We need a small AC servo motor to sell with our 200 V servo amplifier, for people who build indexing tables, belt axes and pick-and-place machines. It's the 400 W size: 1.27 N m at 3000 r/min all day, 3.82 N m in bursts, 5000 r/min at most. The amplifier gives three-phase current, 2.8 A continuous and 8.5 A peak. It also needs the shaft position in 65,536 steps a turn, and the turn count has to survive a power cut on the amplifier's 3.6 V battery. No brake. Plan for 60,000 a year. We have our own lines and toolroom, but processes and suppliers are up to you.

It bolts to the usual 60 mm square servo face: four M5 screws on a 70 mm circle, put in from behind, a 50 h7 pilot 3 mm high, and a 14 h6 shaft reaching 30 mm out from the face with a 20 mm keyway for a 5 mm key. Keep it within 140 mm behind the face, 80 mm high over the cable outlets, and 2 kg with leads. Customers index hard, so rotor inertia stays under 0.25 kg cm². A belt pulls 245 N sideways 20 mm in front of the face, with up to 74 N of thrust either way, and the bearings should last 15,000 hours at rated speed.

Rate it in 40 °C air on a 250 x 250 x 6 mm aluminium plate, with the winding inside class B, 130 °C. It has to be IP55 except where the shaft comes out. Power and encoder leads are 300 mm long, leave on the same side and end in round plugs, four-pole and six-pole. A 50 N tug on a lead mustn't reach the conductors.

---

**What the numbers ask for**

1.27 N m at 3000 r/min is 1.27 × 314 = 400 W. The amplifier's 2.8 A means at least 0.45 N m per ampere, and 3.82 N m at 8.5 A asks for the same figure with the iron far more loaded. The belt sets the bearings. The front bearing's middle is 26.9 mm behind the pull and the rear one 80.6 mm further back, so the front carries 245 × 107.5 / 80.6 = 327 N and the rear 82 N.

**Twelve wound teeth, eight poles**

A distributed winding runs smoothly, but its crossing end turns need roughly 12 mm at each end. One coil round each tooth needs 5.4 mm. The difference would use most of the length in hand, and the extra copper makes heat without torque. I take twelve teeth and eight poles.

The stack is 150 laminations of 0.35 mm M270-35A, 52.5 mm long, with a 26.2 mm bore. Each tooth carries 54 turns of 0.6 mm wire, and four coils in series make a phase of 216 turns. With about 0.9 T of useful field in the gap, torque per ampere is 1.5 × 216 × 0.866 × 0.9 × 0.0262 × 0.0525 × √2 = 0.49 N m. Rated torque then takes 2.6 A. At 5000 r/min the line voltage generated is √3 × 0.49 / 3 × 524 = 148 V, below the 200 V supply.

**Getting the wire into the slots**

The slots open by only 1.8 mm, too narrow for a winding needle that guides this wire. Twelve separate teeth would wind easily, but the bore would depend on how they are put together again. So each lamination stays whole and its yoke is lanced between the teeth, up to a 0.5 mm web. The bonded stack is slit at one web, unrolled, wound and rolled shut. A slot 1.5 mm long behind each web spreads the 30° bend, which keeps the strain near a tenth.

Creased polyester liners insulate the slots, and PBT bobbins cover the stack ends. The coil ends are wrapped on pins in the rear bobbins, and a ring-shaped board joins the phases. Epoxy then covers every live joint and carries heat to the housing.

**A light rotor**

The sixteen neodymium magnets are 2.8 mm thick and sit on two sintered cores. Under a 0.15 mm glass-fibre wrap the rotor is 25.3 mm across, which leaves a 0.45 mm gap. Magnets give 0.081 kg cm² (67 g at 11 mm), cores 0.040, shaft 0.036 and the rest about 0.026: 0.18 in all.

Twelve teeth and eight poles cog 24 times a turn, every 15°, so the two rows are staggered by half of that, 7.5°. The key only sets this angle. The bond carries the torque at 3820 / (π × 12.98 × 52.5 × 6.49) = 0.27 MPa.

**Holding the shaft**

The front bearing is the fixed one, so heat moves the output end little. It is a 6202. With 95 N of preload and 74 N of thrust its equivalent load is 0.56 × 327 + 1.79 × 169 = 486 N. At a rating of 7.65 kN, (7650 / 486)³ million turns is about 21,700 hours at 3000 r/min. The thinner 6002, rated 5.6 kN, gives about 10,000 and loses.

A screwed retainer clamps the outer ring; a collar and a circlip hold the inner one. The rear 6200 slides, pressed by a wave washer: 128 N/mm × 0.75 mm = 96 N, taken as 95 N.

The highest nominal bending stress in the C45 shaft is behind its collar, where it is 12.98 mm thick: 82 N × 68.5 mm / 215 mm³ = 26 MPa.

**Housing in four lengths**

A die-cast frame would need 1.3 mm of draft over its 74 mm, and its wall is only 2.5 mm at the flats. I use a 6063 extrusion, bored and milled. The flange, bracket and encoder cover are short and full of pockets, so they are die-cast in A380 and machined at their seats. At 60,000 a year the dies are worth having. Pilot, mounting face and bearing seat are turned in one chucking.

Four M3 screws, 80 mm long, run in the lobes of the section and pull bracket, frame and flange together. The corners between the lobes are cut back to R5.5 round the M5 holes, so the mounting screws go in from behind.

The frame is heated to 170 °C, which opens it by 0.19 mm, and shrunk over the stator. The fit is 0.04 to 0.14 mm tight. With the frame at 85 °C and the stack 10 K hotter, heat takes back 0.034 mm, which leaves only 0.006 mm at the loosest fit.

**Reading the angle**

A magnet and a chip at the shaft end would be shorter, but a few tenths of a degree of error is tens of counts here. I use a 32 mm glass disc with its track at 13.2 mm radius, lit from one side and read from the other. One count is 1.27 µm on that track. The disc is therefore centred within 0.003 mm on the turning shaft before its glue is cured, which leaves about 2.4 counts. What remains is measured and stored.

The optical gap is 0.8 mm, and heating by 60 K moves the disc about 0.07 mm. A ring magnet on the hub and two sensors count turns on the battery. The sensors and the board's other chips, apart from the read head, aren't in the model yet.

**Leads and sealing**

Both leads leave on the top flat. The power cores pass a window behind the stack, inside a nitrile boot that is tight on the lead and in the window by its own stretch. The encoder lead enters through the cover under a clamp with a moulded seal. Crimp rings on both jackets bear on the plastic outlets, so a tug stops there. The earth wire ends on a screw in the frame, so the bracket comes off without disturbing the power cores.

**Assembly and service**

1. Finish the stator in its frame: wind, connect, shrink, wire, pour.
2. Build and balance the rotor, fit the front bearing and circlip, pass it through the flange from the front and screw on the retainer.
3. Lower the frame over the rotor on a guide, because the magnets pull. Press on the rear bearing, then fit bracket and tie screws.
4. Fit carrier, hub, disc and board, and run the motor against a master encoder.
5. Close the cover and both outlets.

Four cover screws open the encoder, once the lead's clamp is loose. A new disc, hub or board means repeating the angle calibration. The poured stator is replaced with its frame.

**Check against the brief**

- Rated torque, 1.27 N m: met by calculation. 2.6 A of the 2.8 A leaves 7%, with the magnets at 110 °C; to be confirmed on test.
- Peak, 3.82 N m: to be tested. In proportion 8.5 A gives 4.2 N m; with saturation I expect 3.9, a thin margin. If the test falls short, the stack must grow.
- 5000 r/min: 148 V unloaded, met; torque at that speed to be tested.
- Winding under 130 °C: to be tested. Copper loses 3 × 2.6² × 2.24 Ω = 45 W, about 55 W with the iron, and I estimate 100 °C.
- Inertia: met, 0.18 of 0.25 kg cm².
- Belt load: met. Tripled for the sharp corner, 26 MPa in the shaft makes 78, and C45 bears some 250 MPa in reversed bending.
- Thrust: met, 74 N against 95 N of preload rearward; forward, the retainer holds.
- Bearing life: met for fatigue, 21,700 hours against 15,000; grease life to be tested.
- Position and turn count: 65,536 steps by the disc and its electronics; accuracy and battery hold to be tested.
- Mounting face, pilot, shaft and keyway: met. 5.5 mm holes on 70 mm; pilot 49.975 to 50 mm, 3 high; shaft 13.989 to 14 mm, 30 long; keyway 5 x 20 mm.
- Length 124.5 mm of 140, height 71.8 mm of 80 over the outlets: met. The encoder lead rises from its clamp and needs room above that to bend, up to a height of about 97 mm as drawn; the buyer must say whether the 80 mm covers leads.
- Mass: 1.7 kg of 2 with leads, met as an estimate.
- IP55 and the 50 N tug: to be tested.
- Leads: met for same side, four-pole and six-pole plugs. The 300 mm is specified, but drawn shorter.
- Brake: none, as asked.
- Volume: the processes suit 60,000 a year. Not costed.

Weak spots still open: the wire runs at 2.6 / 0.283 = 9.2 A/mm², so heat depends on a well-filled pour. At the tightest fit the frame could see up to 0.14 / 55 × 70 GPa = 178 MPa, past the 170 MPa yield that 6063-T6 guarantees, if the stack didn't give. How far it gives must be calculated, or the yoke's limits narrowed. The yoke webs need a bending test. The cover gasket has only 1.1 mm of land outside the tie-screw sinks, which need sealant if the spray test finds a leak. The winding has no temperature sensor, so overload protection rests with the amplifier; the buyer must confirm that it limits the winding's heat.

design.py (build123d, millimetres) builds the pieces and their assembly, and ends with product, the parts list, where each made piece names the folder of its shop programs. Its other words: bodies: what moves as one, the first standing still; joins: how the copies of a body hold; joints: a tree, each at 0 in the pose drawn; cables: drawn only; order: each copy with the way it comes from, and how far; show: about six seconds of the product at work; in_place: wound, tied or threaded where it sits; yearly: how many are made in a year; spec: the ratings, loads, sizes and flows of such a product; drives: what moves each axis; tools: tool points with their payload; tolerances: datums, sizes and fits that matter, by piece. Part 1 of 2:

FILE: design.py
"""400 W, 200 V AC servo motor in the 60 mm frame, with a 16-bit absolute encoder."""
import functools
import math

from build123d import *


# Pieces are drawn along their own z, which runs from the shaft end to the rear, with y up.
# Most names that end in _Z are stations on that axis, measured from the mounting face; SHELF_Z and RELIEF_Z are measured within their own piece.

# ---- Standard faces: 60 mm servo flange, 4 x M5 on PCD 70, pilot 50 h7, shaft 14 h6 for a 5 x 5 key
SIZE = 60
LENGTH = 124.5
BOLT_CIRCLE = 70
BOLT_HOLE = 5.5
PILOT_D, PILOT_BAND = 49.99, [-0.015, 0.01]
PILOT_H = 3
SHAFT_D, SHAFT_BAND = 13.995, [-0.006, 0.005]  # ground to the middle of h6
SHAFT_OUT = 30
KEYWAY_W = 5
KEYWAY_DEPTH = 3
KEYWAY_L = 20  # no key is fitted
KEYWAY_ANGLE = 240

# ---- Section of the body, and its seams
RELIEF_R = 5.5  # room for the mounting screws
SHOULDER_R = 3
FRAME_Z = 11.5
BRACKET_Z = 85.5
GASKET_Z, GASKET_GAP = 90, 0.6
COVER_Z = GASKET_Z + GASKET_GAP
DRAFT = 1
CORE_DRAFT = 3
RIB_DRAFT = 0.6
LEAD_IN = 0.3
SPIGOT_H = 2.5
SPIGOT_PLAY = 0.03
SPIGOT_BAND, FRAME_FIT = [0, 0.02], "JS6"  # limits of both spigots in the frame, and of its bores, which keep the shaft square to the mounting face

# ---- Screws: clearance hole, tap drill, pitch; head diameter and height
CLEAR = {2: 2.4, 2.5: 2.9, 3: 3.4}
TAP_DRILL = {2: 1.6, 2.5: 2.05, 3: 2.5}
PITCH = {2: 0.4, 2.5: 0.45, 3: 0.5}
PAN_HEAD = {2: (4, 1.6), 2.5: (5, 2.1), 3: (5.6, 2.4)}
CAP_HEAD = {2.5: (4.5, 2.5, 2), 3: (5.5, 3, 2.5)}  # with the key's size
DRILL_POINT = 140
LOBE_CIRCLE = 60  # one screw in each of the section's eight lobes
TIE_ANGLE = 30
COVER_SCREW_ANGLE = 60

# ---- Bearings: bore, outside, width, outside of the inner ring
FRONT_BEARING = (15, 35, 11, 21.4)  # 6202, fixed
REAR_BEARING = (10, 30, 9, 16.4)  # 6200, sliding
FRONT_BEARING_Z = 1.4
REAR_BEARING_Z = BRACKET_Z - SPIGOT_H
SEAT_TIGHT = 0.004  # the middle of k5 on the shaft
FRONT_SEAT_BAND, REAR_SEAT_BAND = [-0.003, 0.005], [-0.003, 0.003]  # the limits of k5 about it
SEAT_PLAY = 0.01  # H7 in the housings
FRONT_BORE_BAND, REAR_BORE_BAND = [-0.01, 0.015], [-0.01, 0.011]  # the limits of H7 about it
BEARING_NIP = 0.3  # the retainer's rim stays clear of the flange by more than ring, seat and rim can stray, so it clamps the front outer ring
WAVE_OD, WAVE_ID, WAVE_T, WAVE_H = 29.6, 24.7, 0.5, 1.3  # 2.2 high when free: 95 N once it has taken up 0.15 of play in the bearings, against 74 N of thrust
CLIP_GROOVE, CLIP_SLOT, CLIP_T = 14.3, 1.1, 1  # DIN 471
CLIP_LUG, CLIP_BACK, CLIP_HOLE, CLIP_LUG_W, CLIP_GAP = 3.6, 2.2, 1.7, 3.4, 3.3

# ---- Front flange and bearing retainer
PLATE_T = 6
PLATE_CORNER = 5
PLATE_CHAMFER = 0.4
RECESS_D = 47.4
FLANGE_BACK = FRAME_Z + SPIGOT_H
FLANGE_THROAT = 31
FLANGE_POCKET = (20.5, 25, 6.5)  # inner and outer radius, floor
RIB_W, SCREW_RIB_W, POCKET_CORNER, FLOOR_ROUND = 2, 6, 1.5, 0.8
LOBE_CORE, LOBE_FLOOR = 4, 4  # keeps the wall even in the lobes without a screw
TIE_THREAD = 6
RETAINER_D, RETAINER_T, RETAINER_HOLE = 47, 1.6, 15.8
BOSS_FOOT, BOSS_TOP, BOSS_H, BOSS_ROUND = 36.6, 31.5, 2.1, 2
DISH_FOOT, DISH_TOP = 31.6, 27.5
SKIRT_H, SKIRT_BORE, SKIRT_ROUND = 2.3, FRONT_BEARING[1] + 0.4, 0.5  # the rim reaches down round the bearing, which stiffens it between the screws
RETAINER_CIRCLE = 42
RETAINER_SCREW_ANGLE = 90
RETAINER_THREAD = 5.5
RECESS_Z = FRONT_BEARING_Z + SKIRT_H + BEARING_NIP

# ---- Stator: 12 teeth with open slots
# The yoke is lanced between the teeth up to a thin hinge, so that the bonded stack unrolls into a row of twelve poles for winding
TEETH = 12
SLOT_ANGLE = 180 / TEETH  # from a tooth to the middle of the next slot
STATOR_OD, STATOR_BORE = 55, 26.2
SHRINK_FIT, YOKE_BAND = 0.09, [-0.04, 0.04]  # with the limits of the yoke's outside: still tight in the frame at 85 C
LAMINATION_T, LAMINATIONS = 0.35, 150
STACK_L = LAMINATION_T * LAMINATIONS
STACK_Z = 21
STACK_MID = STACK_Z + STACK_L / 2
SLOT_MOUTH, SHOE_TIP, SHOE_ROOT = 1.8, 13.6, 14
TOOTH_W, TOOTH_END, SLOT_CORNER = 4.2, 24.3, 0.3
HINGE_WEB, HINGE_EYE, LANCE_W = 0.5, 0.55, 0.02
HINGE_L = 1.5  # the eye is a slot along the rim, so that the web bends over a length
BOND = 0.02  # a glue line
FILM_T, FILM_PLAY, FILM_OUT = 0.15, 0.05, 0.9  # slot liner: thickness, gap to the next one, how far it stands out of the stack
FILM_LIP, FILM_FLAP = 1.5, 10.6  # its lip reaches over the shoe into the slot's mouth, and its flap lies between the phases
SADDLE_H = 1.8
CHEEK_BORE, CHEEK_H = STATOR_BORE + 0.2, 4.2
FENCE_T, FENCE_H, FENCE_W, FENCE_POST = 1.2, 5.6, 12.2, 2.2  # the bobbin's outer wall, which carries the connection ring
PIN_W, PIN_D, PIN_L, PIN_SEAT = 0.64, 0.86, 6.5, 0.8  # a square pin, across flats and corners; only its corners bite into the round seat
PIN_FLOOR, PIN_AT = 0.9, (25.3, 3.3)  # its place along and beside the tooth
PIN_BLOCK = (2.1, 2.4, 3.4)

# ---- Winding: four coils in series a phase, in star; insulation class B, 130 C
# Torque with the magnets at 110 C: 1.4 N m at 2.8 A and 3.9 N m at 8.5 A. 1.7 ohms a phase at 20 C.
# At 1.27 N m and 3000 rpm it loses 55 W: on a 250 x 250 x 6 plate in air of 40 C the housing reaches 80 C and the winding 100 C.
WIRE_D, WIRE_OD = 0.6, 0.67  # bare, and over its grade 2 enamel
LAYERS = (14, 14, 12, 8, 6)  # turns, nested; the slot has room for 56
COIL_IN, COIL_OUT, COIL_BUILD = SHOE_ROOT + 0.1, TOOTH_END - FILM_T - FILM_PLAY, 3.6
WRAP_TURNS = 3  # round each terminal pin
RING_OD, RING_ID, RING_T = 53.8, 29, 1.2
RING_Z = STACK_Z + STACK_L + FENCE_H
RING_KEY_ANGLE, RING_KEY_W, RING_KEY_R, RING_KEY_ROOT, RING_KEY_PLAY = 255, 2.9, 28.5, 0.5, 0.15  # a tab that clocks the stator in the frame
PIN_HOLE, PHASE_HOLE, PHASE_PAD_R = 1.1, 1.2, 18.5
PHASES = "WVU"  # round the stator: fed in the order U, V, W, the shaft turns forward, anticlockwise as seen from the load
PHASE_ANGLES, PHASE_PAD_TURN = (60, 90, 120), -7.5  # first tooth of each phase
RESIN_Z, RESIN_END_Z, RESIN_BORE = 14.5, 82.6, STATOR_BORE + 0.6  # 1 mm at least over every live joint
RESIN_STRIP = (13.65, 14.1, 0.7)  # in a slot: from, to, width

# ---- Frame
FRAME_L = BRACKET_Z - FRAME_Z
FRAME_RAW_BORE = 53.8  # as extruded
WINDOW_W, WINDOW_L, WINDOW_Z = 12, 6, 79.8  # for the power cores
EARTH_Z, EARTH_POCKET, EARTH_THREAD = 82, 6, 7  # the earth screw lies sunk in the rear face of a lobe
TAG_HOLE, TAG_RING, TAG_T, TAG_L, TAG_W, TAG_EYE = 3.2, 5.5, 0.3, 8, 3, 1.4
TAG_TEETH, TAG_NOTCH = 6, (1, 0.7)
MARK_W, MARK_L, MARK_DEPTH, MARK_CORNER = 12.5, 3.2, 0.3, 1.5  # shallow recess at the rear of the right side

# ---- Rear bracket
BRACKET_T = GASKET_Z - BRACKET_Z
DECK_D, DECK_H = 54, 3  # the spigot for the cover
HUB_D, HUB_H, HUB_HOLE = 36, 3, 9
BRACKET_POCKET = (18, 24.6, 5)  # inner and outer radius, floor
BRACKET_RIBS = (0, 60, 180, 240)
TIE_BORE, TIE_SINK, TIE_L, TIE_THREADED = 5.8, 3.1, 80, 18
EARTH_RELIEF, EARTH_ROOF = 7, 0.5  # the spigot clears the earth screw

# ---- Rotor: 8 poles in two staggered rows, 0.18 kg cm2
POLES, STAGGER = 8, 7.5
COLLAR_D, CORE_BORE, GUIDE_D, STUB_D = 19, 13, 12.7, 8
KEY_W, KEY_L, KEY_CHAMFER = 3, 16, 0.2  # DIN 6885 A, across both cores; it is small for this shaft, as it only clocks them and the bond carries the torque
KEY_SEAT, KEY_ROOM = 1.8, 1.4  # depths of the keyways in shaft and core
COUNTER_W = 2.2  # a groove opposite the core's keyway balances its empty length, and is too narrow for the key
SHAFT_END_Z = 103
CENTRE_D, CENTRE_DEPTH, CENTRE_MOUTH, REAR_CENTRE_MOUTH = 1.6, 3, 2.4, 4
SHAFT_CHAMFER = 0.5
HUB_THREAD = 6.5
CORE_D, CORE_L = 19.4, STACK_L / 2
CORE_RIB_W, CORE_RIB_H = 0.6, 0.5
MAGNET_T, MAGNET_L, CROWN_R, MAGNET_PLAY = 2.8, 26, 10, 0.1
ROTOR_D = CORE_D + 2 * MAGNET_T
WRAP_T = 0.15  # leaves an air gap of 0.45
BALANCE_T, BALANCE_TIGHT = 2, 0.03
BALANCE_BORE, BALANCE_BAND = CORE_BORE - BOND - BALANCE_TIGHT, [-0.012, 0]  # still tight on the shaft at 110 C

# ---- Encoder
CARRIER_Z = GASKET_Z + DECK_H
CARRIER_D, CARRIER_BASE, CARRIER_ROUND = 50, 2.5, 0.5
WALL_D, WALL_H = 39.6, 14
SHELF_Z, SHELF_T, SHELF_HOLE = 7, 2, 15
CARRIER_GAP = 6  # the lamp's wires pass here
POST_D, POST_H, POST_CIRCLE, POST_ANGLE, POST_THREAD = 5, 17.5, 43, 30, 5.2
DOWEL_D, DOWEL_L, DOWEL_SUNK, DOWEL_ANGLE, DOWEL_PLAY = 2, 6, 4, 55, 0.05  # two of them place the board and its read head
DOWEL_DRILL, DOWEL_DRILLED = 1.8, 5
CARRIER_SCREW_CIRCLE, CARRIER_SCREW_ANGLE = 45, 120
TRACK_R = 13.2  # radius of the code track
LAMP_D, LAMP_H, LAMP_RIM, LAMP_RIM_T, LAMP_HOLE = 4.7, 4.5, 5.4, 0.5, 4.8
LAMP_LEG, LAMP_LEG_L, LAMP_PITCH = 0.45, 2, 2.5
HUB_Z, HUB_SLEEVE, HUB_PLAY = 97.5, 12, 0.02
HUB_FLANGE, HUB_FLANGE_T = 19, 2
DISC_Z, DISC_D, DISC_T = 106, 32, 1
DISC_PLAY = 0.2  # room to centre its track on the running shaft, within 0.003, before the glue is cured
TURN_MAGNET = (12, 8, 3)  # outside, bore, thickness
HUB_END_Z = DISC_Z + DISC_T + TURN_MAGNET[2]
BOARD_Z = CARRIER_Z + POST_H
BOARD_D, BOARD_T, BOARD_HOLE, BOARD_SCREW_HOLE = 48, 1.6, 9, 2.2
BOARD_FLATS = (21.5, 20)  # for the lamp's wires and for the lead's cores
OPTICAL_GAP = 0.8  # twice what the sizes between bearing and board can stray
READ_HEAD = (5, 5, BOARD_Z - DISC_Z - DISC_T - OPTICAL_GAP)
SOCKET_DEPTH, SOCKET_H, SOCKET_WALL, PLUG_OUT, PLUG_TIGHT = 5.35, 3.2, 0.5, 1.5, 0.04  # Molex Pico-Clasp, 1 mm pitch
LEAD_SOCKET_Y, LAMP_SOCKET_X = 19.3, 20.4  # their mouths

# ---- Encoder cover
COVER_L = LENGTH - COVER_Z
COVER_DRAFT, COVER_ROUND = 1.3, 1.5
BAND_L, BAND_H = 3.5, 0.5  # raised band along the top of the rim
PAD_W, PAD_L, PAD_Y, PAD_STOCK = 27.4, 10.6, 30.3, 0.5
NOTCH_Z, NOTCH_R, NOTCH_ROUND = 116, 4, 1
ROOM_D, ROOM_DRAFT, COVER_END_T = 52.4, 2, 2.5
COVER_SEAT = DECK_H - GASKET_GAP  # its shoulder stops on the bracket's deck
CLAMP_THREAD = 3.2  # blind
LEAD_HOLE_BACK = 0.8  # the lead's hole is set back from the seat, and the jacket ends on the pad
NOTCH_WALL, SCALLOP_R = 2, 2.3
GASKET_T, GASKET_BORE = 0.8, 54  # squeezed by a quarter

# ---- Cable outlets
SEAL_GAP = 0.8  # hard feet keep outlet and clamp this far from the housing
POWER_D, SIGNAL_D = 6.5, 5.5
OUTLET_Z, OUTLET_W, OUTLET_L = 71.5, 20, 19
HOOD_L, HOOD_H, HOOD_SHOULDER, HOOD_ROOF, OUTLET_WALL = 14, 11, 7.8, 12, 1.5
EAR_H, EAR_POCKET = 5.8, (8, 2.4)
OUTLET_SCREW_X, OUTLET_SCREW_Z, OUTLET_THREAD = 7.5, 87.8, 4.2
POWER_Y = 35.5  # the lead's axis
SEAL_RIM = 0.5
RELIEF_RING_T, RELIEF_RING_L = 0.75, 1.8  # crimped on each lead's jacket
RELIEF_Z, RELIEF_PLAY, STOP_RIB = 1.7, 0.1, 1.2  # the power lead's ring lies between the outlet's front wall and a rib
BOOT_PLAY, BOOT_H, BOOT_GRIP = 0.1, 8, 0.3  # to the outlet, height of its hollow, squeeze on the lead
NECK_T, NECK_H, NECK_SQUEEZE = 0.9, 2.9, 0.35  # the seal's neck in the frame's window, which the resin backs
CLAMP_Z, CLAMP_W, CLAMP_L, CLAMP_H, CLAMP_CORNER = 96, 27, 10, 8.8, 2.5
CLAMP_SCREW_X, CLAMP_SINK_D, CLAMP_SINK, CLAMP_MOUTH = 10, 6, 2, 8.2
CLAMP_POCKET = (6.3, 2.4, 6.4, 5)  # place, width, length, depth
SLEEVE_D, SLEEVE_H, SLEEVE_SQUEEZE = 8, 4.2, 0.25
CLAMP_SEAL_T, CLAMP_FOOT = 1, 4.4  # squeezed by a fifth
CABLE_PLAY = 0.4
EDGE_ROUND = 0.6
HOOD_ROUND = 0.4

# ---- Labels, blank
LABEL_T, LABEL_CORNER = 0.1, 1.5
RATING_PLATE, RATING_Z = (32, 20), 42.3
SIDE_LABEL, SIDE_LABEL_Z = (30, 9), 42.2

# ---- Round plugs at the ends of the leads: the cap nut shows
PLUG_NUT, PLUG_NUT_L, PLUG_THROAT = 23, 12, 11.5
PLUG_BODY, PLUG_L, PLUG_NOSE, PLUG_NOSE_L = 21, 52, 18, 12
PLUG_SEAL_SINK, PLUG_SEAL_L = 1, 7

LOW = (Align.CENTER, Align.CENTER, Align.MIN)
HIGH = (Align.CENTER, Align.CENTER, Align.MAX)


def polar(radius, angle):
    return radius * math.cos(math.radians(angle)), radius * math.sin(math.radians(angle))


def circle_of(diameter, count, start):
    return [polar(diameter / 2, start + 360 * k / count) for k in range(count)]


def slope(angle):
    return math.tan(math.radians(angle))


def level(y):
    """A sketch plane at height y that looks up; its second axis is -z."""
    return Plane(origin=(0, y, 0), x_dir=(1, 0, 0), z_dir=(0, 1, 0))


BOLTS = circle_of(BOLT_CIRCLE, 4, 45)
TIES = circle_of(LOBE_CIRCLE, 4, TIE_ANGLE)
COVER_SCREWS = circle_of(LOBE_CIRCLE, 4, COVER_SCREW_ANGLE)
RETAINER_SCREWS = circle_of(RETAINER_CIRCLE, 3, RETAINER_SCREW_ANGLE)
CARRIER_SCREWS = circle_of(CARRIER_SCREW_CIRCLE, 2, CARRIER_SCREW_ANGLE)
POSTS = circle_of(POST_CIRCLE, 3, POST_ANGLE)
DOWELS = circle_of(POST_CIRCLE, 2, DOWEL_ANGLE)
EARTH, *SPARE_VOIDS = COVER_SCREWS  # the frame's lobes without a tie screw
PINS = [(PIN_AT[0], side * PIN_AT[1]) for side in (-1, 1)]
PHASE_PADS = [polar(PHASE_PAD_R, angle + PHASE_PAD_TURN) for angle in PHASE_ANGLES]
TOOTH_ANGLES = [360 * k / TEETH for k in range(TEETH)]
LOBE = BOLTS[0][0] - RELIEF_R  # half the width of a flat of the body
SPIGOT_D = STATOR_OD - SPIGOT_PLAY


def half_section(points):
    """The face to revolve about z, from (radius, z) corners."""
    with BuildSketch(Plane.XZ) as section:
        Polygon(*points, align=None)
    return section.sketch


def drill_depth(d, thread):
    return thread + 3 * PITCH[d]


def tapped_hole(d, thread):
    """A blind hole that goes down from z = 0: the thread, the tap drill's run-out and its point."""
    r, deep = TAP_DRILL[d] / 2, drill_depth(d, thread)
    with BuildPart() as hole:
        revolve(half_section([(0, 0), (d / 2, 0), (d / 2, -thread), (r, -thread), (r, -deep), (0, -deep - r / slope(DRILL_POINT / 2))]), Axis.Z)
    return hole.part


def body_outline(drop=0):
    """The square section with its corners relieved; drop lowers the top flat."""
    with BuildSketch() as outline:
        with Locations((0, -drop / 2)):
            Rectangle(SIZE, SIZE - drop)
        with GridLocations(2 * LOBE + SIZE, 2 * LOBE + SIZE, 2, 2):
            RectangleRounded(SIZE, SIZE, RELIEF_R, mode=Mode.SUBTRACT)
        fillet([v for v in outline.vertices() if max(abs(v.X), abs(v.Y)) > SIZE / 2 - 1], SHOULDER_R)
    return outline.sketch


def pockets(inner, outer, ribs):
    """A ring divided by ribs, each given as (angle, width)."""
    with BuildSketch() as ring:
        Circle(outer)
        Circle(inner, mode=Mode.SUBTRACT)
        for angle, width in ribs:
            with PolarLocations(outer, 1, angle):
                Rectangle(outer, width, mode=Mode.SUBTRACT)
        fillet(ring.vertices(), POCKET_CORNER)
    return ring.sketch


# ================================================================ Housing

@functools.cache
def flange_pockets():
    inner, outer, floor = FLANGE_POCKET
    ribs = [(RETAINER_SCREW_ANGLE + 60 * k, RIB_W if k % 2 else SCREW_RIB_W) for k in range(6)]
    with BuildPart() as room:
        extrude(Plane.XY.offset(FLANGE_BACK + 1) * pockets(inner, outer, ribs), amount=floor - FLANGE_BACK - 1, taper=CORE_DRAFT)
        with BuildSketch(Plane.XY.offset(FRAME_Z + 1)):
            with Locations(*COVER_SCREWS):
                Circle(LOBE_CORE / 2)
        extrude(amount=LOBE_FLOOR - FRAME_Z - 1, taper=CORE_DRAFT)
        fillet([edge for core in room.solids() for edge in core.edges().group_by(Axis.Z)[0]], FLOOR_ROUND)
    return room.part


@functools.cache
def flange_body():
    """Plate and neck, as the die forms them."""
    with BuildPart() as body:
        with BuildSketch():
            RectangleRounded(SIZE, SIZE, PLATE_CORNER)
        extrude(amount=PLATE_T, taper=DRAFT)
        extrude(body_outline(), amount=FRAME_Z, taper=DRAFT)
    return body.part


def make_front_flange():
    seat, shoulder = (FRONT_BEARING[1] + SEAT_PLAY) / 2, FRONT_BEARING_Z + FRONT_BEARING[2]
    with BuildPart() as flange:
        add(flange_body())
        chamfer(flange.edges().group_by(Axis.Z)[0], PLATE_CHAMFER)
        Cylinder(PILOT_D / 2, PILOT_H, align=HIGH)
        chamfer(flange.edges().group_by(Axis.Z)[0], LEAD_IN)
        with Locations((0, 0, FRAME_Z)):
            Cylinder(SPIGOT_D / 2, SPIGOT_H, align=LOW)
        chamfer(flange.edges().group_by(Axis.Z)[-1], LEAD_IN)
        add(flange_pockets(), mode=Mode.SUBTRACT)
        revolve(half_section([(0, -PILOT_H), (RECESS_D / 2 + LEAD_IN, -PILOT_H), (RECESS_D / 2, LEAD_IN - PILOT_H), (RECESS_D / 2, RECESS_Z),
                              (seat + LEAD_IN, RECESS_Z), (seat, RECESS_Z + LEAD_IN), (seat, shoulder),
                              (FLANGE_THROAT / 2, shoulder), (FLANGE_THROAT / 2, FLANGE_BACK), (0, FLANGE_BACK)]), Axis.Z, mode=Mode.SUBTRACT)
        with Locations(*BOLTS):
            Hole(BOLT_HOLE / 2)
        with Locations(*[(x, y, FRAME_Z) for x, y in TIES]):
            add(tapped_hole(3, TIE_THREAD), mode=Mode.SUBTRACT)
        with Locations(*[Location((x, y, RECESS_Z), (180, 0, 0)) for x, y in RETAINER_SCREWS]):
            add(tapped_hole(2.5, RETAINER_THREAD), mode=Mode.SUBTRACT)
    return flange.part


def make_bearing_retainer():
    """It clamps the front bearing's outer ring on the flange's shoulder; its dish covers the circlip. z = 0 is its seat."""
    top, rim, lean = -RETAINER_T - BOSS_H, RETAINER_T * slope(CORE_DRAFT), SKIRT_H * slope(CORE_DRAFT)
    with BuildPart() as retainer:
        with BuildSketch(Plane.XZ) as section:
            Polygon((RETAINER_HOLE / 2, -BOSS_H), (DISH_TOP / 2, -BOSS_H), (DISH_FOOT / 2, 0), (SKIRT_BORE / 2, 0), (SKIRT_BORE / 2 + lean, SKIRT_H),
                    (RETAINER_D / 2 - lean, SKIRT_H), (RETAINER_D / 2, 0), (RETAINER_D / 2 - rim, -RETAINER_T),
                    (BOSS_FOOT / 2, -RETAINER_T), (BOSS_TOP / 2, top), (RETAINER_HOLE / 2 + rim, top), align=None)
            fillet([v for v in section.vertices() if min(abs(2 * v.X - BOSS_TOP), abs(2 * v.X - DISH_TOP)) < 0.01], BOSS_ROUND)
            fillet(section.vertices().sort_by_distance((SKIRT_BORE / 2, 0))[0], SKIRT_ROUND)
        revolve(axis=Axis.Z)
        with Locations(*RETAINER_SCREWS):
            Cone(CLEAR[2.5] / 2 + rim, CLEAR[2.5] / 2, RETAINER_T, align=HIGH, mode=Mode.SUBTRACT)
            Cone(CLEAR[2.5] / 2, CLEAR[2.5] / 2 + lean, SKIRT_H, align=LOW, mode=Mode.SUBTRACT)
    return retainer.part


KEY_NOTCH_W, KEY_NOTCH_R, KEY_NOTCH_Z = RING_KEY_W + 2 * RING_KEY_PLAY, RING_KEY_R + 2 * RING_KEY_PLAY, RING_Z - 2 * RING_KEY_PLAY


def spoke(width, reach, angle):
    """A round-ended strip from the axis out to a radius."""
    with BuildSketch() as strip:
        with PolarLocations(reach / 2, 1, angle):
            SlotOverall(reach, width)
    return strip.sketch


def make_frame():
    """The stator goes in from the rear, up to a shoulder."""
    bore, raw, front_seat, shoulder = STATOR_OD / 2, FRAME_RAW_BORE / 2, SPIGOT_H + 0.5, STACK_Z - FRAME_Z
    with BuildPart() as frame:
        with BuildSketch():
            add(body_outline())
            with Locations(*TIES, *SPARE_VOIDS):
                Circle(CLEAR[3] / 2, mode=Mode.SUBTRACT)
        extrude(amount=FRAME_L)
        revolve(half_section([(0, 0), (bore + LEAD_IN, 0), (bore, LEAD_IN), (bore, front_seat), (raw, front_seat), (raw, shoulder), (bore, shoulder),
                              (bore, FRAME_L - LEAD_IN), (bore + LEAD_IN, FRAME_L), (0, FRAME_L)]), Axis.Z, mode=Mode.SUBTRACT)
        rear = Plane.XY.offset(FRAME_L)
        extrude(rear * spoke(KEY_NOTCH_W, KEY_NOTCH_R, RING_KEY_ANGLE), amount=KEY_NOTCH_Z - BRACKET_Z, mode=Mode.SUBTRACT)
        extrude(rear * spoke(EARTH_POCKET, (LOBE_CIRCLE + EARTH_POCKET) / 2, COVER_SCREW_ANGLE), amount=EARTH_Z - BRACKET_Z, mode=Mode.SUBTRACT)
        with Locations((*EARTH, EARTH_Z - FRAME_Z)):
            add(tapped_hole(3, EARTH_THREAD), mode=Mode.SUBTRACT)
        with BuildSketch(level(SIZE / 2)):
            with Locations((0, FRAME_Z - WINDOW_Z)):
                SlotOverall(WINDOW_W, WINDOW_L)
        extrude(amount=-SIZE / 4, mode=Mode.SUBTRACT)
        with BuildSketch(Plane.YZ.offset(-SIZE / 2)):
            with Locations((0, FRAME_L)):
                RectangleRounded(MARK_W, 2 * MARK_L, MARK_CORNER)
        extrude(amount=MARK_DEPTH, mode=Mode.SUBTRACT)
    return frame.part


@functools.cache
def bracket_pockets():
    inner, outer, floor = BRACKET_POCKET
    ribs = [(CARRIER_SCREW_ANGLE + 180 * k, SCREW_RIB_W) for k in range(2)] + [(angle, RIB_W) for angle in BRACKET_RIBS]
    with BuildPart() as room:
        extrude(Plane.XY.offset(-SPIGOT_H - 1) * pockets(inner, outer, ribs), amount=floor + SPIGOT_H + 1, taper=CORE_DRAFT)
        fillet(room.edges().group_by(Axis.Z)[-1], FLOOR_ROUND)
        with BuildSketch(Plane.XY.offset(-SPIGOT_H - 1)):
            with Locations(EARTH):
                Circle(EARTH_RELIEF / 2)
        extrude(amount=SPIGOT_H + 1 - EARTH_ROOF, taper=CORE_DRAFT)
    return room.part


@functools.cache
def bracket_body():
    with BuildPart() as body:
        extrude(Plane.XY.offset(BRACKET_T) * body_outline(), amount=-BRACKET_T, taper=DRAFT)
    return body.part


BRACKET_DECK = BRACKET_T + DECK_H
BRACKET_FLOOR = REAR_BEARING[2] + WAVE_H - SPIGOT_H  # where the wave washer bears


def make_rear_bracket():
    seat = (REAR_BEARING[1] + SEAT_PLAY) / 2
    with BuildPart() as bracket:
        add(bracket_body())
        Cylinder(SPIGOT_D / 2, SPIGOT_H, align=HIGH)
        chamfer(bracket.edges().group_by(Axis.Z)[0], LEAD_IN)
        with Locations((0, 0, BRACKET_T)):
            Cylinder((DECK_D - SPIGOT_PLAY) / 2, DECK_H, align=LOW)
        chamfer(bracket.edges().group_by(Axis.Z)[-1], LEAD_IN)
        with Locations((0, 0, BRACKET_DECK)):
            Cylinder((HUB_D - SPIGOT_PLAY) / 2, HUB_H, align=LOW)
        chamfer(bracket.edges().group_by(Axis.Z)[-1], LEAD_IN)
        add(bracket_pockets(), mode=Mode.SUBTRACT)
        revolve(half_section([(0, -SPIGOT_H), (seat + LEAD_IN, -SPIGOT_H), (seat, LEAD_IN - SPIGOT_H), (seat, BRACKET_FLOOR), (0, BRACKET_FLOOR)]), Axis.Z, mode=Mode.SUBTRACT)
        Hole(HUB_HOLE / 2)
        with Locations(*[(x, y, BRACKET_T) for x, y in TIES]):
            CounterBoreHole(CLEAR[3] / 2, TIE_BORE / 2, TIE_SINK, BRACKET_T)
        with Locations(*COVER_SCREWS):
            Hole(3 / 2)
        with Locations(*CARRIER_SCREWS):
            Hole(2.5 / 2)
        with Locations(*[Location((side * OUTLET_SCREW_X, SIZE / 2, OUTLET_SCREW_Z - BRACKET_Z), (-90, 0, 0)) for side in (-1, 1)]):
            add(tapped_hole(2, OUTLET_THREAD), mode=Mode.SUBTRACT)
    return bracket.part


def pad_outline():
    """The pad under the encoder clamp, as cast; its top is milled flat."""
    with BuildSketch() as pad:
        with Locations((0, PAD_Y + PAD_STOCK)):
            Rectangle(PAD_W, SIZE / 20, align=(Align.CENTER, Align.MAX))
    return pad.sketch


@functools.cache
def cover_body():
    """The cover's outside as the die forms it, with the four notches for its screws."""
    seat = NOTCH_Z - COVER_Z
    with BuildPart() as body:
        extrude(body_outline(BAND_H), amount=COVER_L, taper=COVER_DRAFT)
        fillet(body.edges().group_by(Axis.Z)[-1], COVER_ROUND)
        with BuildSketch() as band:
            add(body_outline())
            with Locations((0, SIZE / 2)):
                Rectangle(SIZE, 2 * RELIEF_R - 1, mode=Mode.INTERSECT)
        extrude(amount=BAND_L, taper=COVER_DRAFT)
        x, y = COVER_SCREWS[0]
        with BuildSketch(Plane.XY.offset(seat)):
            with PolarLocations(0, 4):
                with Locations((x - NOTCH_R + SIZE / 4, y - NOTCH_R + SIZE / 4)):
                    RectangleRounded(SIZE / 2, SIZE / 2, NOTCH_R)
        extrude(amount=COVER_L - seat, taper=-2 * DRAFT, mode=Mode.SUBTRACT)
        fillet([edge for edge in body.edges(Select.NEW) if edge.center().Z > seat + 0.1], NOTCH_ROUND)
        extrude(pad_outline(), amount=PAD_L, taper=DRAFT)
    return body.part


@functools.cache
def cover_room(start=0):
    """The room for the encoder, with scallops that keep the wall even in the lobes without a screw."""
    depth, grow = COVER_L - COVER_END_T, -start * slope(ROOM_DRAFT)
    with BuildPart() as room:
        with BuildSketch(Plane.XY.offset(start)):
            Circle(ROOM_D / 2 + grow)
            with PolarLocations(LOBE_CIRCLE / 2 - 3 * SCALLOP_R / 2, 4, TIE_ANGLE):
                SlotCenterToCenter(2 * SCALLOP_R + 1, 2 * (SCALLOP_R + grow))
        extrude(amount=depth - start, taper=ROOM_DRAFT)
        fillet(room.edges().group_by(Axis.Z)[-1], FLOOR_ROUND)
        with Locations(*[(x, y, NOTCH_Z - COVER_Z - COVER_END_T) for x, y in COVER_SCREWS]):
            Cone(NOTCH_R + NOTCH_WALL, NOTCH_R + NOTCH_WALL + 0.5, LENGTH - NOTCH_Z + 1, align=LOW, mode=Mode.SUBTRACT)
    return room.part


def make_encoder_cover():
    bore = DECK_D / 2
    with BuildPart() as cover:
        add(cover_body())
        split(bisect_by=level(PAD_Y), keep=Keep.BOTTOM)
        add(cover_room(), mode=Mode.SUBTRACT)
        revolve(half_section([(0, 0), (bore + LEAD_IN, 0), (bore, LEAD_IN), (bore, COVER_SEAT), (0, COVER_SEAT)]), Axis.Z, mode=Mode.SUBTRACT)
        with Locations(*COVER_SCREWS):
            Hole(CLEAR[3] / 2)
        with BuildSketch(level(PAD_Y)):
            with Locations((0, COVER_Z - CLAMP_Z - LEAD_HOLE_BACK)):
                Circle((SIGNAL_D + CABLE_PLAY) / 2)
        extrude(amount=-SIZE / 4, mode=Mode.SUBTRACT)
        with Locations(*[Location((side * CLAMP_SCREW_X, PAD_Y, CLAMP_Z - COVER_Z), (-90, 0, 0)) for side in (-1, 1)]):
            add(tapped_hole(2, CLAMP_THREAD), mode=Mode.SUBTRACT)
    return cover.part


def gasket_outline():
    with BuildSketch() as gasket:
        add(body_outline())
        Circle(GASKET_BORE / 2, mode=Mode.SUBTRACT)
        with Locations(*COVER_SCREWS):
            Circle(CLEAR[3] / 2, mode=Mode.SUBTRACT)
    return gasket.sketch


def make_cover_gasket():
    with BuildPart() as gasket:
        extrude(gasket_outline(), amount=GASKET_T)
    return gasket.part


def label(size):
    with BuildPart() as film:
        with BuildSketch():
            RectangleRounded(*size, LABEL_CORNER)
        extrude(amount=LABEL_T)
    return film.part


def make_rating_plate():
    return label(RATING_PLATE)


def make_side_label():
    return label(SIDE_LABEL)


# ================================================================ Stator

def in_slot(radius, aside=0):
    """A point on the middle line of the slot beside a tooth that points along x, or so far aside of it toward that tooth."""
    return Vector(radius, -aside).rotate(Axis.Z, SLOT_ANGLE)


SHOE_EDGE, TOOTH_ROOT, TOOTH_TOP = in_slot(SHOE_TIP, SLOT_MOUTH / 2), Vector(SHOE_ROOT, TOOTH_W / 2), Vector(TOOTH_END, TOOTH_W / 2)
SLOT_DEPTH = TOOTH_END / math.cos(math.radians(SLOT_ANGLE))  # radius of its deepest corner
HINGE_R = (STATOR_OD + SHRINK_FIT - HINGE_EYE) / 2 - HINGE_WEB


@functools.cache
def slot_outlines():
    side = [point.rotate(Axis.Z, -SLOT_ANGLE) for point in (in_slot(STATOR_BORE / 2 - 1, SLOT_MOUTH / 2), SHOE_EDGE, TOOTH_ROOT, TOOTH_TOP)]
    with BuildSketch() as slot:
        Polygon(*[(p.X, p.Y) for p in side], (SLOT_DEPTH, 0), *[(p.X, -p.Y) for p in side[::-1]], align=None)
        fillet([v for v in slot.vertices() if abs(v.Y) > SLOT_MOUTH / 2 + 0.1], SLOT_CORNER)
    with BuildSketch() as slots:
        with PolarLocations(0, TEETH, SLOT_ANGLE):
            add(slot.sketch)
    return slots.sketch


def tooth_outline():
    with BuildSketch() as sheet:
        Circle((STATOR_OD + SHRINK_FIT) / 2)
        Circle(STATOR_BORE / 2, mode=Mode.SUBTRACT)
        add(slot_outlines(), mode=Mode.SUBTRACT)
    return sheet.sketch


def make_tooth_lamination():
    with BuildPart() as lamination:
        with BuildSketch():
            add(tooth_outline())
            with PolarLocations(HINGE_R, TEETH, SLOT_ANGLE):
                SlotOverall(HINGE_L, HINGE_EYE, rotation=90, mode=Mode.SUBTRACT)
                # The lances are cuts without scrap, drawn as hair lines
                Rectangle(HINGE_R - TOOTH_END, LANCE_W, align=(Align.MAX, Align.CENTER), mode=Mode.SUBTRACT)
        extrude(amount=LAMINATION_T)
    return lamination.part


FILM_L = STACK_L + 2 * FILM_OUT
FILM_FOLD = SLOT_DEPTH - FILM_PLAY / 2 * slope(SLOT_ANGLE)
FILM_PATH = [TOOTH_ROOT + (SHOE_EDGE - TOOTH_ROOT).normalized() * FILM_LIP, TOOTH_ROOT, TOOTH_TOP,  # its outer face
             in_slot(FILM_FOLD, FILM_PLAY / 2), in_slot(FILM_FOLD - FILM_FLAP, FILM_PLAY / 2)]


def make_slot_liner():
    """Lies on shoe, tooth and yoke, and is folded over the finished coil."""
    with BuildPart() as liner:
        with BuildSketch():
            with BuildLine():
                FilletPolyline(*FILM_PATH, radius=2 * FILM_T)
                offset(amount=FILM_T, side=Side.LEFT)
            make_face()
        extrude(amount=FILM_L / 2, both=True)
    return liner.part


@functools.cache
def bobbin_body():
    """One end of a pole's bobbin, on z = 0; the slot liners stand round its foot. The wire goes in and out beside the pins' blocks."""
    wing = FENCE_W / 2 - PIN_AT[1] - PIN_BLOCK[1] / 2
    with BuildPart() as body:
        with BuildSketch(Plane.YZ.offset(SHOE_ROOT - 0.2)) as saddle:
            Rectangle(TOOTH_W, SADDLE_H, align=(Align.CENTER, Align.MIN))
            fillet(saddle.vertices().group_by(Axis.Y)[-1], SADDLE_H - FILM_OUT)
        extrude(amount=TOOTH_END - SHOE_ROOT + 0.4)
        with BuildSketch():  # the inner cheek follows the shoe
            side = [in_slot(STATOR_BORE / 2 - 1, SLOT_MOUTH / 2), SHOE_EDGE, TOOTH_ROOT]
            Polygon(*[(p.X, -p.Y) for p in side], *[(p.X, p.Y) for p in side[::-1]], align=None)
            Circle(CHEEK_BORE / 2, mode=Mode.SUBTRACT)
        extrude(amount=CHEEK_H, taper=RIB_DRAFT)
        for length, width, height, places in ((FENCE_T, FENCE_W, SADDLE_H, [0]), (FENCE_T, FENCE_POST, FENCE_H, [0]), (*PIN_BLOCK, [y for _, y in PINS]),
                                              (FENCE_T, wing + 0.1, FENCE_H, [side * (FENCE_W - wing - 0.1) / 2 for side in (-1, 1)])):
            with BuildSketch():
                with Locations(*[(TOOTH_END + length / 2, y) for y in places]):
                    Rectangle(length, width)
            extrude(amount=height, taper=RIB_DRAFT)
    return body.part


def make_bobbin():
    with BuildPart() as bobbin:
        add(bobbin_body())
        with Locations(*[(x, y, PIN_FLOOR) for x, y in PINS]):
            Cylinder(PIN_SEAT / 2, PIN_BLOCK[2], align=LOW, mode=Mode.SUBTRACT)
    return bobbin.part


def make_terminal_pin():
    with BuildPart() as pin:
        Cylinder(PIN_D / 2, PIN_L, align=LOW)
        chamfer(pin.edges().filter_by(GeomType.CIRCLE), PIN_D / 4)
        Box(PIN_W, PIN_W, PIN_L, align=LOW, mode=Mode.INTERSECT)
    return pin.part


COIL_EYE = (TOOTH_W + 2 * FILM_T, STACK_L + 2 * SADDLE_H, SADDLE_H - FILM_OUT + FILM_T)  # width, length, corner


@functools.cache
def coil_body():
    """The winding's outside: deeper toward the yoke, where the slot is wider. Each wire end is wrapped round a pin and soldered."""
    width, length, corner = COIL_EYE
    inset = (FILM_T + FILM_PLAY / 2) / math.cos(math.radians(SLOT_ANGLE)) + width / 2
    wrap_z, wrap_h = STACK_L / 2 + PIN_BLOCK[2], WRAP_TURNS * WIRE_OD
    with BuildPart() as body:
        for x in (COIL_IN, (COIL_BUILD + inset) / slope(SLOT_ANGLE), COIL_OUT):
            build = min(x * slope(SLOT_ANGLE) - inset, COIL_BUILD)
            with BuildSketch(Plane.YZ.offset(x)):
                RectangleRounded(width + 2 * build, length + 2 * build, corner + build)
        loft(ruled=True)
        with Locations(*[(x, y, wrap_z) for x, y in PINS]):
            Cylinder(PIN_D / 2 + WIRE_OD, wrap_h, align=LOW)
        with BuildSketch(Plane.YZ.offset(COIL_OUT - WIRE_OD)):
            with Locations(*[(y, wrap_z + WIRE_OD) for _, y in PINS]):
                Circle(WIRE_D / 2)
        extrude(amount=PIN_AT[0] - COIL_OUT)
    return body.part


def make_coil():
    with BuildPart() as coil:
        add(coil_body())
        with BuildSketch(Plane.YZ):
            RectangleRounded(*COIL_EYE)
        extrude(amount=STATOR_OD / 2, mode=Mode.SUBTRACT)
        with Locations(*PINS):
            Hole(PIN_D / 2)
    return coil.part


def ring_outline():
    with BuildSketch() as outline:
        Circle(RING_OD / 2)
        with PolarLocations(RING_KEY_R - RING_KEY_W / 2, 1, RING_KEY_ANGLE):
            Circle(RING_KEY_W / 2)
        for amount in (RING_KEY_ROOT, -RING_KEY_ROOT):  # rounds the tab's root for the router
            offset(amount=amount)
        Circle(RING_ID / 2, mode=Mode.SUBTRACT)
    return outline.sketch


def make_connection_ring():
    with BuildPart() as ring:
        with BuildSketch():
            add(ring_outline())
            with PolarLocations(0, TEETH):
                with Locations(*PINS):
                    Circle(PIN_HOLE / 2, mode=Mode.SUBTRACT)
            with Locations(*PHASE_PADS):
                Circle(PHASE_HOLE / 2, mode=Mode.SUBTRACT)
        extrude(amount=RING_T)
    return ring.part


BOBBIN_ENDS = [Location((0, 0, STACK_L / 2)), Location((0, 0, -STACK_L / 2), (180, 0, 0))]  # rear and front, from the stack's middle
TAG = Location((*EARTH, EARTH_Z), (0, 0, COVER_SCREW_ANGLE + 180))


def make_encapsulation():
    """Resin round both end windings, and over the connection ring with all its joints; z = 0 is the stack's middle."""
    # It fills every gap of the slots, and the power seal round the cores; there only a strip in each slot is drawn
    half, inner, (start, end, width) = STACK_L / 2, RESIN_BORE / 2, RESIN_STRIP
    with BuildPart() as resin:
        for outer, low, high in ((FRAME_RAW_BORE / 2, RESIN_Z - STACK_MID, -half), (STATOR_OD / 2, half, RESIN_END_Z - STACK_MID)):
            revolve(half_section([(inner, low), (outer, low), (outer, high), (inner, high)]), Axis.Z)
        extrude(slot_outlines(), amount=FILM_L / 2, both=True, mode=Mode.SUBTRACT)
        with PolarLocations((start + end) / 2, TEETH, SLOT_ANGLE):
            Box(end - start, width, FILM_L)
        for room in (coil_body(), *[end * bobbin_body() for end in BOBBIN_ENDS]):
            with PolarLocations(0, TEETH):
                add(room, mode=Mode.SUBTRACT)
        with PolarLocations(0, TEETH):
            with Locations(*[(x, y, half + PIN_FLOOR) for x, y in PINS]):
                Cylinder(PIN_D / 2, PIN_L, align=LOW, mode=Mode.SUBTRACT)
        extrude(Plane.XY.offset(RING_Z - STACK_MID) * ring_outline(), amount=RING_T, mode=Mode.SUBTRACT)
        with Locations(Pos(0, 0, -STACK_MID) * TAG):  # the earth's tag and screw stay open
            with Locations((TAG_L / 2 - TAG_W / 2, 0)):
                Box(TAG_L + TAG_W, EARTH_POCKET, SPIGOT_H, align=LOW, mode=Mode.SUBTRACT)
        with BuildSketch(level(SIZE / 2 - NECK_H)):
            with Locations((0, STACK_MID - WINDOW_Z)):
                SlotOverall(WINDOW_W, WINDOW_L)
        extrude(amount=NECK_H, mode=Mode.SUBTRACT)
    return resin.part


# ================================================================ Rotor

COLLAR_Z = FRONT_BEARING_Z + FRONT_BEARING[2]
SHAFT_STEPS = [  # diameter, from, to
    (SHAFT_D, -SHAFT_OUT, -PILOT_H),
    (FRONT_BEARING[0] + SEAT_TIGHT, -PILOT_H, COLLAR_Z),
    (COLLAR_D, COLLAR_Z, STACK_Z - BALANCE_T),
    (CORE_BORE - BOND, STACK_Z - BALANCE_T, STACK_Z + STACK_L + BALANCE_T + 1),
    (GUIDE_D, STACK_Z + STACK_L + BALANCE_T + 1, REAR_BEARING_Z),
    (REAR_BEARING[0] + SEAT_TIGHT, REAR_BEARING_Z, REAR_BEARING_Z + REAR_BEARING[2] + LEAD_IN),
    (STUB_D - HUB_PLAY, REAR_BEARING_Z + REAR_BEARING[2] + LEAD_IN, SHAFT_END_Z)]
SHAFT_CHAMFERS = [(0, 1, SHAFT_CHAMFER), (1, 1, LEAD_IN), (2, 1, LEAD_IN), (2, 2, LEAD_IN), (3, 2, 0.1), (5, 2, LEAD_IN), (6, 2, LEAD_IN)]  # step, its end, size
KEY_FLOOR = (CORE_BORE - BOND) / 2 - KEY_SEAT
CENTRE_CONE = (CENTRE_MOUTH - CENTRE_D) / 2 / slope(30)


def make_shaft():
    with BuildPart() as shaft:
        with BuildSketch(Plane.XZ) as section:
            Polygon((0, -SHAFT_OUT), *[(d / 2, z) for d, *ends in SHAFT_STEPS for z in ends], (0, SHAFT_END_Z), align=None)
            for step, end, size in SHAFT_CHAMFERS:
                chamfer(section.vertices().sort_by_distance((SHAFT_STEPS[step][0] / 2, SHAFT_STEPS[step][end]))[0], size)
            with Locations((CLIP_GROOVE / 2, FRONT_BEARING_Z)):
                Rectangle(1, CLIP_SLOT, align=(Align.MIN, Align.MAX), mode=Mode.SUBTRACT)
        revolve(axis=Axis.Z)
        revolve(half_section([(0, -SHAFT_OUT), (CENTRE_MOUTH / 2, -SHAFT_OUT), (CENTRE_D / 2, CENTRE_CONE - SHAFT_OUT), (CENTRE_D / 2, CENTRE_DEPTH - SHAFT_OUT),
                              (0, CENTRE_DEPTH - SHAFT_OUT + CENTRE_D / 2 / slope(DRILL_POINT / 2))]), Axis.Z, mode=Mode.SUBTRACT)
        with Locations((0, 0, SHAFT_END_Z)):
            add(tapped_hole(3, HUB_THREAD), mode=Mode.SUBTRACT)
            Cone(0, REAR_CENTRE_MOUTH / 2, REAR_CENTRE_MOUTH / 2 / slope(30), align=HIGH, mode=Mode.SUBTRACT)
        with BuildSketch(Plane.YZ.offset(SHAFT_D / 2 - KEYWAY_DEPTH)):
            with Locations((0, -SHAFT_OUT)):
                SlotOverall(2 * KEYWAY_L, KEYWAY_W, rotation=90)
        extrude(amount=KEYWAY_DEPTH, mode=Mode.SUBTRACT)
        with BuildSketch(Plane.YZ.offset(KEY_FLOOR)):
            with Locations((0, STACK_MID)):
                SlotOverall(KEY_L, KEY_W, rotation=90)
        extrude(amount=KEY_SEAT, mode=Mode.SUBTRACT)
    return shaft.part


def core_outline():
    with BuildSketch() as outline:
        Circle(CORE_D / 2)
        with PolarLocations(CORE_D / 2, POLES, 180 / POLES + STAGGER / 2):  # ribs place the magnets
            Rectangle(2 * CORE_RIB_H, CORE_RIB_W)
    return outline.sketch


def core_keyway():
    with BuildSketch() as keyway:
        Rectangle(CORE_BORE / 2 + KEY_ROOM, KEY_W + BOND, align=(Align.MIN, Align.CENTER))
        Rectangle(CORE_BORE / 2 + KEY_ROOM, COUNTER_W, align=(Align.MAX, Align.CENTER))
        fillet(keyway.vertices(), 0.15)
    return keyway.sketch


def make_rotor_core():
    """Slid on over the key and bonded. Its poles stand half the stagger off the keyway, and the second core is turned over."""
    with BuildPart() as core:
        extrude(core_outline(), amount=CORE_L)
        Hole(CORE_BORE / 2)
        chamfer([e for e in core.edges().filter_by(GeomType.CIRCLE) if e.radius < CORE_BORE / 2 + 1], LEAD_IN)
        extrude(core_keyway(), amount=CORE_L, mode=Mode.SUBTRACT)
    return core.part


def make_rotor_key():
    with BuildPart() as key:
        with BuildSketch():
            SlotOverall(KEY_L, KEY_W)
        extrude(amount=KEY_W)
        chamfer(key.faces().sort_by(Axis.Z)[0].edges() + key.faces().sort_by(Axis.Z)[-1].edges(), KEY_CHAMFER)
    return key.part


def make_magnet():
    """Crowned against cogging, and a little shorter than its core."""
    with BuildPart() as magnet:
        with BuildSketch():
            with Locations((ROTOR_D / 2 - CROWN_R, 0)):
                Circle(CROWN_R)
            Circle(CORE_D / 2 + BOND, mode=Mode.SUBTRACT)
            apex = (CORE_RIB_W / 2 + MAGNET_PLAY) / math.sin(math.pi / POLES)
            Polygon((apex, 0), (apex + ROTOR_D, -ROTOR_D * slope(180 / POLES)), (apex + ROTOR_D, ROTOR_D * slope(180 / POLES)), align=None, mode=Mode.INTERSECT)
        extrude(amount=MAGNET_L / 2, both=True)
    return magnet.part


def ring(outside, bore, length, edge=0):
    with BuildPart() as part:
        Cylinder(outside / 2, length, align=LOW)
        Hole(bore / 2)
        if edge:
            chamfer(part.edges().filter_by(GeomType.CIRCLE), edge)
    return part.part


def make_balance_ring():
    return ring(ROTOR_D, BALANCE_BORE, BALANCE_T, LEAD_IN)


def make_magnet_wrap():
    return ring(ROTOR_D + 2 * WRAP_T, ROTOR_D, STACK_L + 2 * BALANCE_T)


def ball_track(bearing):
    """Pitch radius and ball radius."""
    bore, outside = bearing[:2]
    return (bore + outside) / 4, 0.15 * (outside - bore)


def inner_ring(bearing):
    bore, _, width, land = bearing
    pitch, ball = ball_track(bearing)
    with BuildPart() as part:
        add(ring(land, bore, width, LEAD_IN))
        with Locations((0, 0, width / 2)):
            Torus(pitch, ball + 0.05, mode=Mode.SUBTRACT)
    return part.part


def outer_ring(bearing):
    _, outside, width, land = bearing
    with BuildPart() as part:
        add(ring(outside, land + 0.2, width))
        chamfer(part.edges().filter_by(GeomType.CIRCLE).sort_by(SortBy.RADIUS)[-2:], LEAD_IN)
        with Locations((0, 0, width / 2)):
            Torus(*ball_track(bearing))
    return part.part


def make_circlip():
    inner, across = CLIP_GROOVE / 2, (CLIP_GAP + CLIP_LUG_W) / 2
    with BuildPart() as clip:
        with BuildSketch() as flat:
            with Locations((0, 0.2 * CLIP_BACK)):
                Circle(inner + 0.8 * CLIP_BACK)
            with Locations((-across, -0.6 * inner), (across, -0.6 * inner)):
                Rectangle(CLIP_LUG_W, inner + CLIP_LUG, align=(Align.CENTER, Align.MAX))
            Circle(inner + CLIP_LUG, mode=Mode.INTERSECT)
            Circle(inner, mode=Mode.SUBTRACT)
            Rectangle(CLIP_GAP, inner + 2 * CLIP_LUG, align=(Align.CENTER, Align.MAX), mode=Mode.SUBTRACT)
            fillet(flat.vertices(), 0.15 * CLIP_BACK)
            down = math.sqrt((inner + CLIP_LUG - CLIP_HOLE) ** 2 - across ** 2)
            with Locations((-across, -down), (across, -down)):
                Circle(CLIP_HOLE / 2, mode=Mode.SUBTRACT)
        extrude(amount=CLIP_T)
    return clip.part


def make_wave_washer():
    wave = (WAVE_H - WAVE_T) / 2
    rims = [Edge.make_spline([(*polar(d / 2, a), wave + wave * math.cos(math.radians(3 * a))) for a in range(0, 360, 10)], periodic=True) for d in (WAVE_ID, WAVE_OD)]
    with BuildPart() as washer:
        extrude(Face.make_surface_from_curves(*rims), amount=WAVE_T, dir=(0, 0, 1))
    return washer.part


# ================================================================ Encoder

def carrier_gap(low=0):
    with BuildPart() as gap:
        with BuildSketch(Plane.XY.offset(low)):
            with Locations((CARRIER_D / 2, 0)):
                Rectangle(CARRIER_D - HUB_D + 2, CARRIER_GAP + 2 * low * slope(ROOM_DRAFT))
        extrude(amount=POST_H - low, taper=-ROOM_DRAFT)
    return gap.part

@functools.cache
def carrier_body():
    """Base, wall round the disc, shelf for the lamp, and posts for the board's screws and dowels."""
    mouth, root, top = HUB_D / 2 - 0.4, HUB_D / 2 - 0.8, SHELF_Z + SHELF_T
    with BuildPart() as body:
        with BuildSketch(Plane.XZ) as section:
            Polygon((mouth, 0), (CARRIER_D / 2, 0), (CARRIER_D / 2 - CARRIER_BASE * slope(CORE_DRAFT), CARRIER_BASE), (WALL_D / 2, CARRIER_BASE),
                    (WALL_D / 2 - WALL_H * slope(DRAFT), WALL_H), (mouth, WALL_H), (root, top), (SHELF_HOLE / 2 + 0.2, top),
                    (SHELF_HOLE / 2, SHELF_Z), (root, SHELF_Z), align=None)
            fillet([section.vertices().sort_by_distance(corner)[0] for corner in ((WALL_D / 2, CARRIER_BASE), (root, top), (root, SHELF_Z))], CARRIER_ROUND)
        revolve(axis=Axis.Z)
        with Locations(*[(x, y, CARRIER_BASE) for x, y in POSTS + DOWELS]):
            Cone(POST_D / 2 + 0.4, POST_D / 2, POST_H - CARRIER_BASE, align=LOW)
        add(carrier_gap(), mode=Mode.SUBTRACT)
    return body.part


def make_encoder_carrier():
    with BuildPart() as carrier:
        add(carrier_body())
        revolve(half_section([(0, 0), (HUB_D / 2 + LEAD_IN, 0), (HUB_D / 2, LEAD_IN), (HUB_D / 2, HUB_H + 0.5), (0, HUB_H + 0.5)]), Axis.Z, mode=Mode.SUBTRACT)
        with Locations(*CARRIER_SCREWS):
            Hole(CLEAR[2.5] / 2)
        with Locations((TRACK_R, 0)):
            Hole(LAMP_HOLE / 2)
        with Locations(*[(x, y, POST_H) for x, y in POSTS]):
            add(tapped_hole(2, POST_THREAD), mode=Mode.SUBTRACT)
        with Locations(*[(x, y, POST_H) for x, y in DOWELS]):
            Hole(DOWEL_D / 2, DOWEL_SUNK)
            Hole(DOWEL_DRILL / 2, DOWEL_DRILLED)
    return carrier.part


HUB_STEPS = [  # diameter, from, to, from the hub's mouth
    (HUB_SLEEVE, 0, DISC_Z - HUB_FLANGE_T - HUB_Z),
    (HUB_FLANGE, DISC_Z - HUB_FLANGE_T - HUB_Z, DISC_Z - HUB_Z),
    (HUB_SLEEVE - DISC_PLAY, DISC_Z - HUB_Z, DISC_Z + DISC_T - HUB_Z),
    (TURN_MAGNET[1] - 0.2, DISC_Z + DISC_T - HUB_Z, HUB_END_Z - HUB_Z)]


def make_encoder_hub():
    bore, depth, length = STUB_D / 2, SHAFT_END_Z - HUB_Z, HUB_END_Z - HUB_Z
    with BuildPart() as hub:
        revolve(half_section([(bore + LEAD_IN, 0), *[(d / 2, z) for d, *ends in HUB_STEPS for z in ends],
                              (CLEAR[3] / 2, length), (CLEAR[3] / 2, depth), (bore, depth), (bore, LEAD_IN)]), Axis.Z)
        chamfer([e for e in hub.edges().filter_by(GeomType.CIRCLE) if e.radius > bore - 0.5 and e.center().Z > length - 0.1], LEAD_IN)
    return hub.part


def make_code_disc():
    return ring(DISC_D, HUB_SLEEVE, DISC_T)


def make_turn_magnet():
    return ring(*TURN_MAGNET, 0.2)


def make_lamp():
    """z = 0 is the top of its rim."""
    with BuildPart() as lamp:
        Cylinder(LAMP_D / 2, LAMP_H, align=LOW)
        fillet(lamp.edges().group_by(Axis.Z)[-1], LAMP_D / 3)
        Cylinder(LAMP_RIM / 2, LAMP_RIM_T, align=HIGH)
        with GridLocations(1, LAMP_PITCH, 1, 2):
            Cylinder(LAMP_LEG / 2, LAMP_RIM_T + LAMP_LEG_L, align=HIGH)
    return lamp.part


def make_read_head():
    """Photodiode array behind a fixed grating; it hangs under the board."""
    with BuildPart() as head:
        Box(*READ_HEAD, align=HIGH)
        chamfer(head.edges().group_by(Axis.Z)[0], 0.5)
    return head.part


def board_outline():
    with BuildSketch() as outline:
        Circle(BOARD_D / 2)
        with Locations(BOARD_FLATS):
            Rectangle(BOARD_D, BOARD_D, align=Align.MAX, mode=Mode.INTERSECT)
        Circle(BOARD_HOLE / 2, mode=Mode.SUBTRACT)
    return outline.sketch


def make_encoder_board():
    with BuildPart() as board:
        extrude(board_outline(), amount=BOARD_T)
        with Locations(*POSTS):
            Hole(BOARD_SCREW_HOLE / 2)
        with Locations(*DOWELS):
            Hole((DOWEL_D + DOWEL_PLAY) / 2)
    return board.part


def make_board_dowel():
    with BuildPart() as dowel:
        Cylinder(DOWEL_D / 2, DOWEL_L, align=LOW)
        chamfer(dowel.edges().filter_by(GeomType.CIRCLE), DOWEL_D / 10)
    return dowel.part


def board_plug(ways, tight=PLUG_TIGHT):
    """Its origin is under the socket's mouth, which looks along y; a rib keys it."""
    with BuildPart() as plug:
        with Locations((0, PLUG_OUT, SOCKET_WALL)):
            Box(ways + 1 + tight, PLUG_OUT + SOCKET_DEPTH - 1, SOCKET_H - 2 * SOCKET_WALL, align=(Align.CENTER, Align.MAX, Align.MIN))
            Box(ways + 3, PLUG_OUT, SOCKET_H - SOCKET_WALL, align=(Align.CENTER, Align.MAX, Align.MIN))
        with Locations(((ways + 1) / 2, 0, SOCKET_WALL)):
            Box(0.5, SOCKET_DEPTH - 1, 0.6, align=(Align.CENTER, Align.MAX, Align.MIN))
    return plug.part


def board_socket(ways):
    with BuildPart() as socket:
        Box(ways + 2, SOCKET_DEPTH, SOCKET_H, align=(Align.CENTER, Align.MAX, Align.MIN))
        add(board_plug(ways, 0), mode=Mode.SUBTRACT)
    return socket.part


# ================================================================ Outlets: y = 0 is the face that bears on the seal

OUTLET_Y = SIZE / 2 + SEAL_GAP
CLAMP_Y = PAD_Y + SEAL_GAP
OUTLET_SCREWS = [(side * OUTLET_SCREW_X, OUTLET_Z - OUTLET_SCREW_Z) for side in (-1, 1)]  # on a level plane
LEAD_HEIGHT = POWER_Y - OUTLET_Y
CLAMP_SEAT = SLEEVE_H + RELIEF_RING_L
RELIEF_FLATS = POWER_D + 2 * RELIEF_RING_T
STOP_RIB_Z = RELIEF_Z + RELIEF_RING_L
BOOT_Z = STOP_RIB_Z + STOP_RIB + BOOT_PLAY


def hood_plan(wall):
    with BuildSketch() as plan:
        with Locations((0, -HOOD_L / 2)):
            RectangleRounded(OUTLET_W - 2 * wall, HOOD_L - 2 * wall, 0.8)
    return plan.sketch


def hood(wall):
    """The outlet's hood with its bevelled roof, or with a wall, the room inside it."""
    high = HOOD_H - wall
    with BuildPart() as body:
        extrude(level(0) * hood_plan(wall), amount=high, taper=DRAFT)
        with BuildSketch():
            roof = HOOD_ROOF / 2 - wall / 3
            fall = (HOOD_H - HOOD_SHOULDER) / (OUTLET_W - HOOD_ROOF) * 2
            Polygon((roof, high), (roof + HOOD_H, high - HOOD_H * fall), (roof + HOOD_H, high), align=None)
            mirror(about=Plane.YZ)
        extrude(amount=HOOD_L, mode=Mode.SUBTRACT)
        fillet([edge for edge in body.edges() if edge.bounding_box().min.Y > high / 2], HOOD_ROUND)
    return body.part


@functools.cache
def outlet_body():
    with BuildPart() as body:
        with BuildSketch(level(0)):
            with Locations((0, -OUTLET_L / 2)):
                RectangleRounded(OUTLET_W, OUTLET_L, 0.8)
        extrude(amount=EAR_H, taper=DRAFT)
        add(hood(0))
        with BuildSketch(level(0)):  # the screws clamp this foot on the bracket
            with Locations((0, -(HOOD_L + OUTLET_L) / 2)):
                RectangleRounded(OUTLET_W, OUTLET_L - HOOD_L, 0.8)
        extrude(amount=-SEAL_GAP, taper=DRAFT)
    return body.part


def lead_arch(width, lean=DRAFT):
    """The opening for the power lead: round above its axis, open below."""
    with BuildSketch() as arch:
        with Locations((0, LEAD_HEIGHT)):
            Circle(width / 2)
        foot = width / 2 + LEAD_HEIGHT * slope(lean)
        Polygon((-foot, 0), (foot, 0), (width / 2, LEAD_HEIGHT), (-width / 2, LEAD_HEIGHT), align=None)
    return arch.sketch
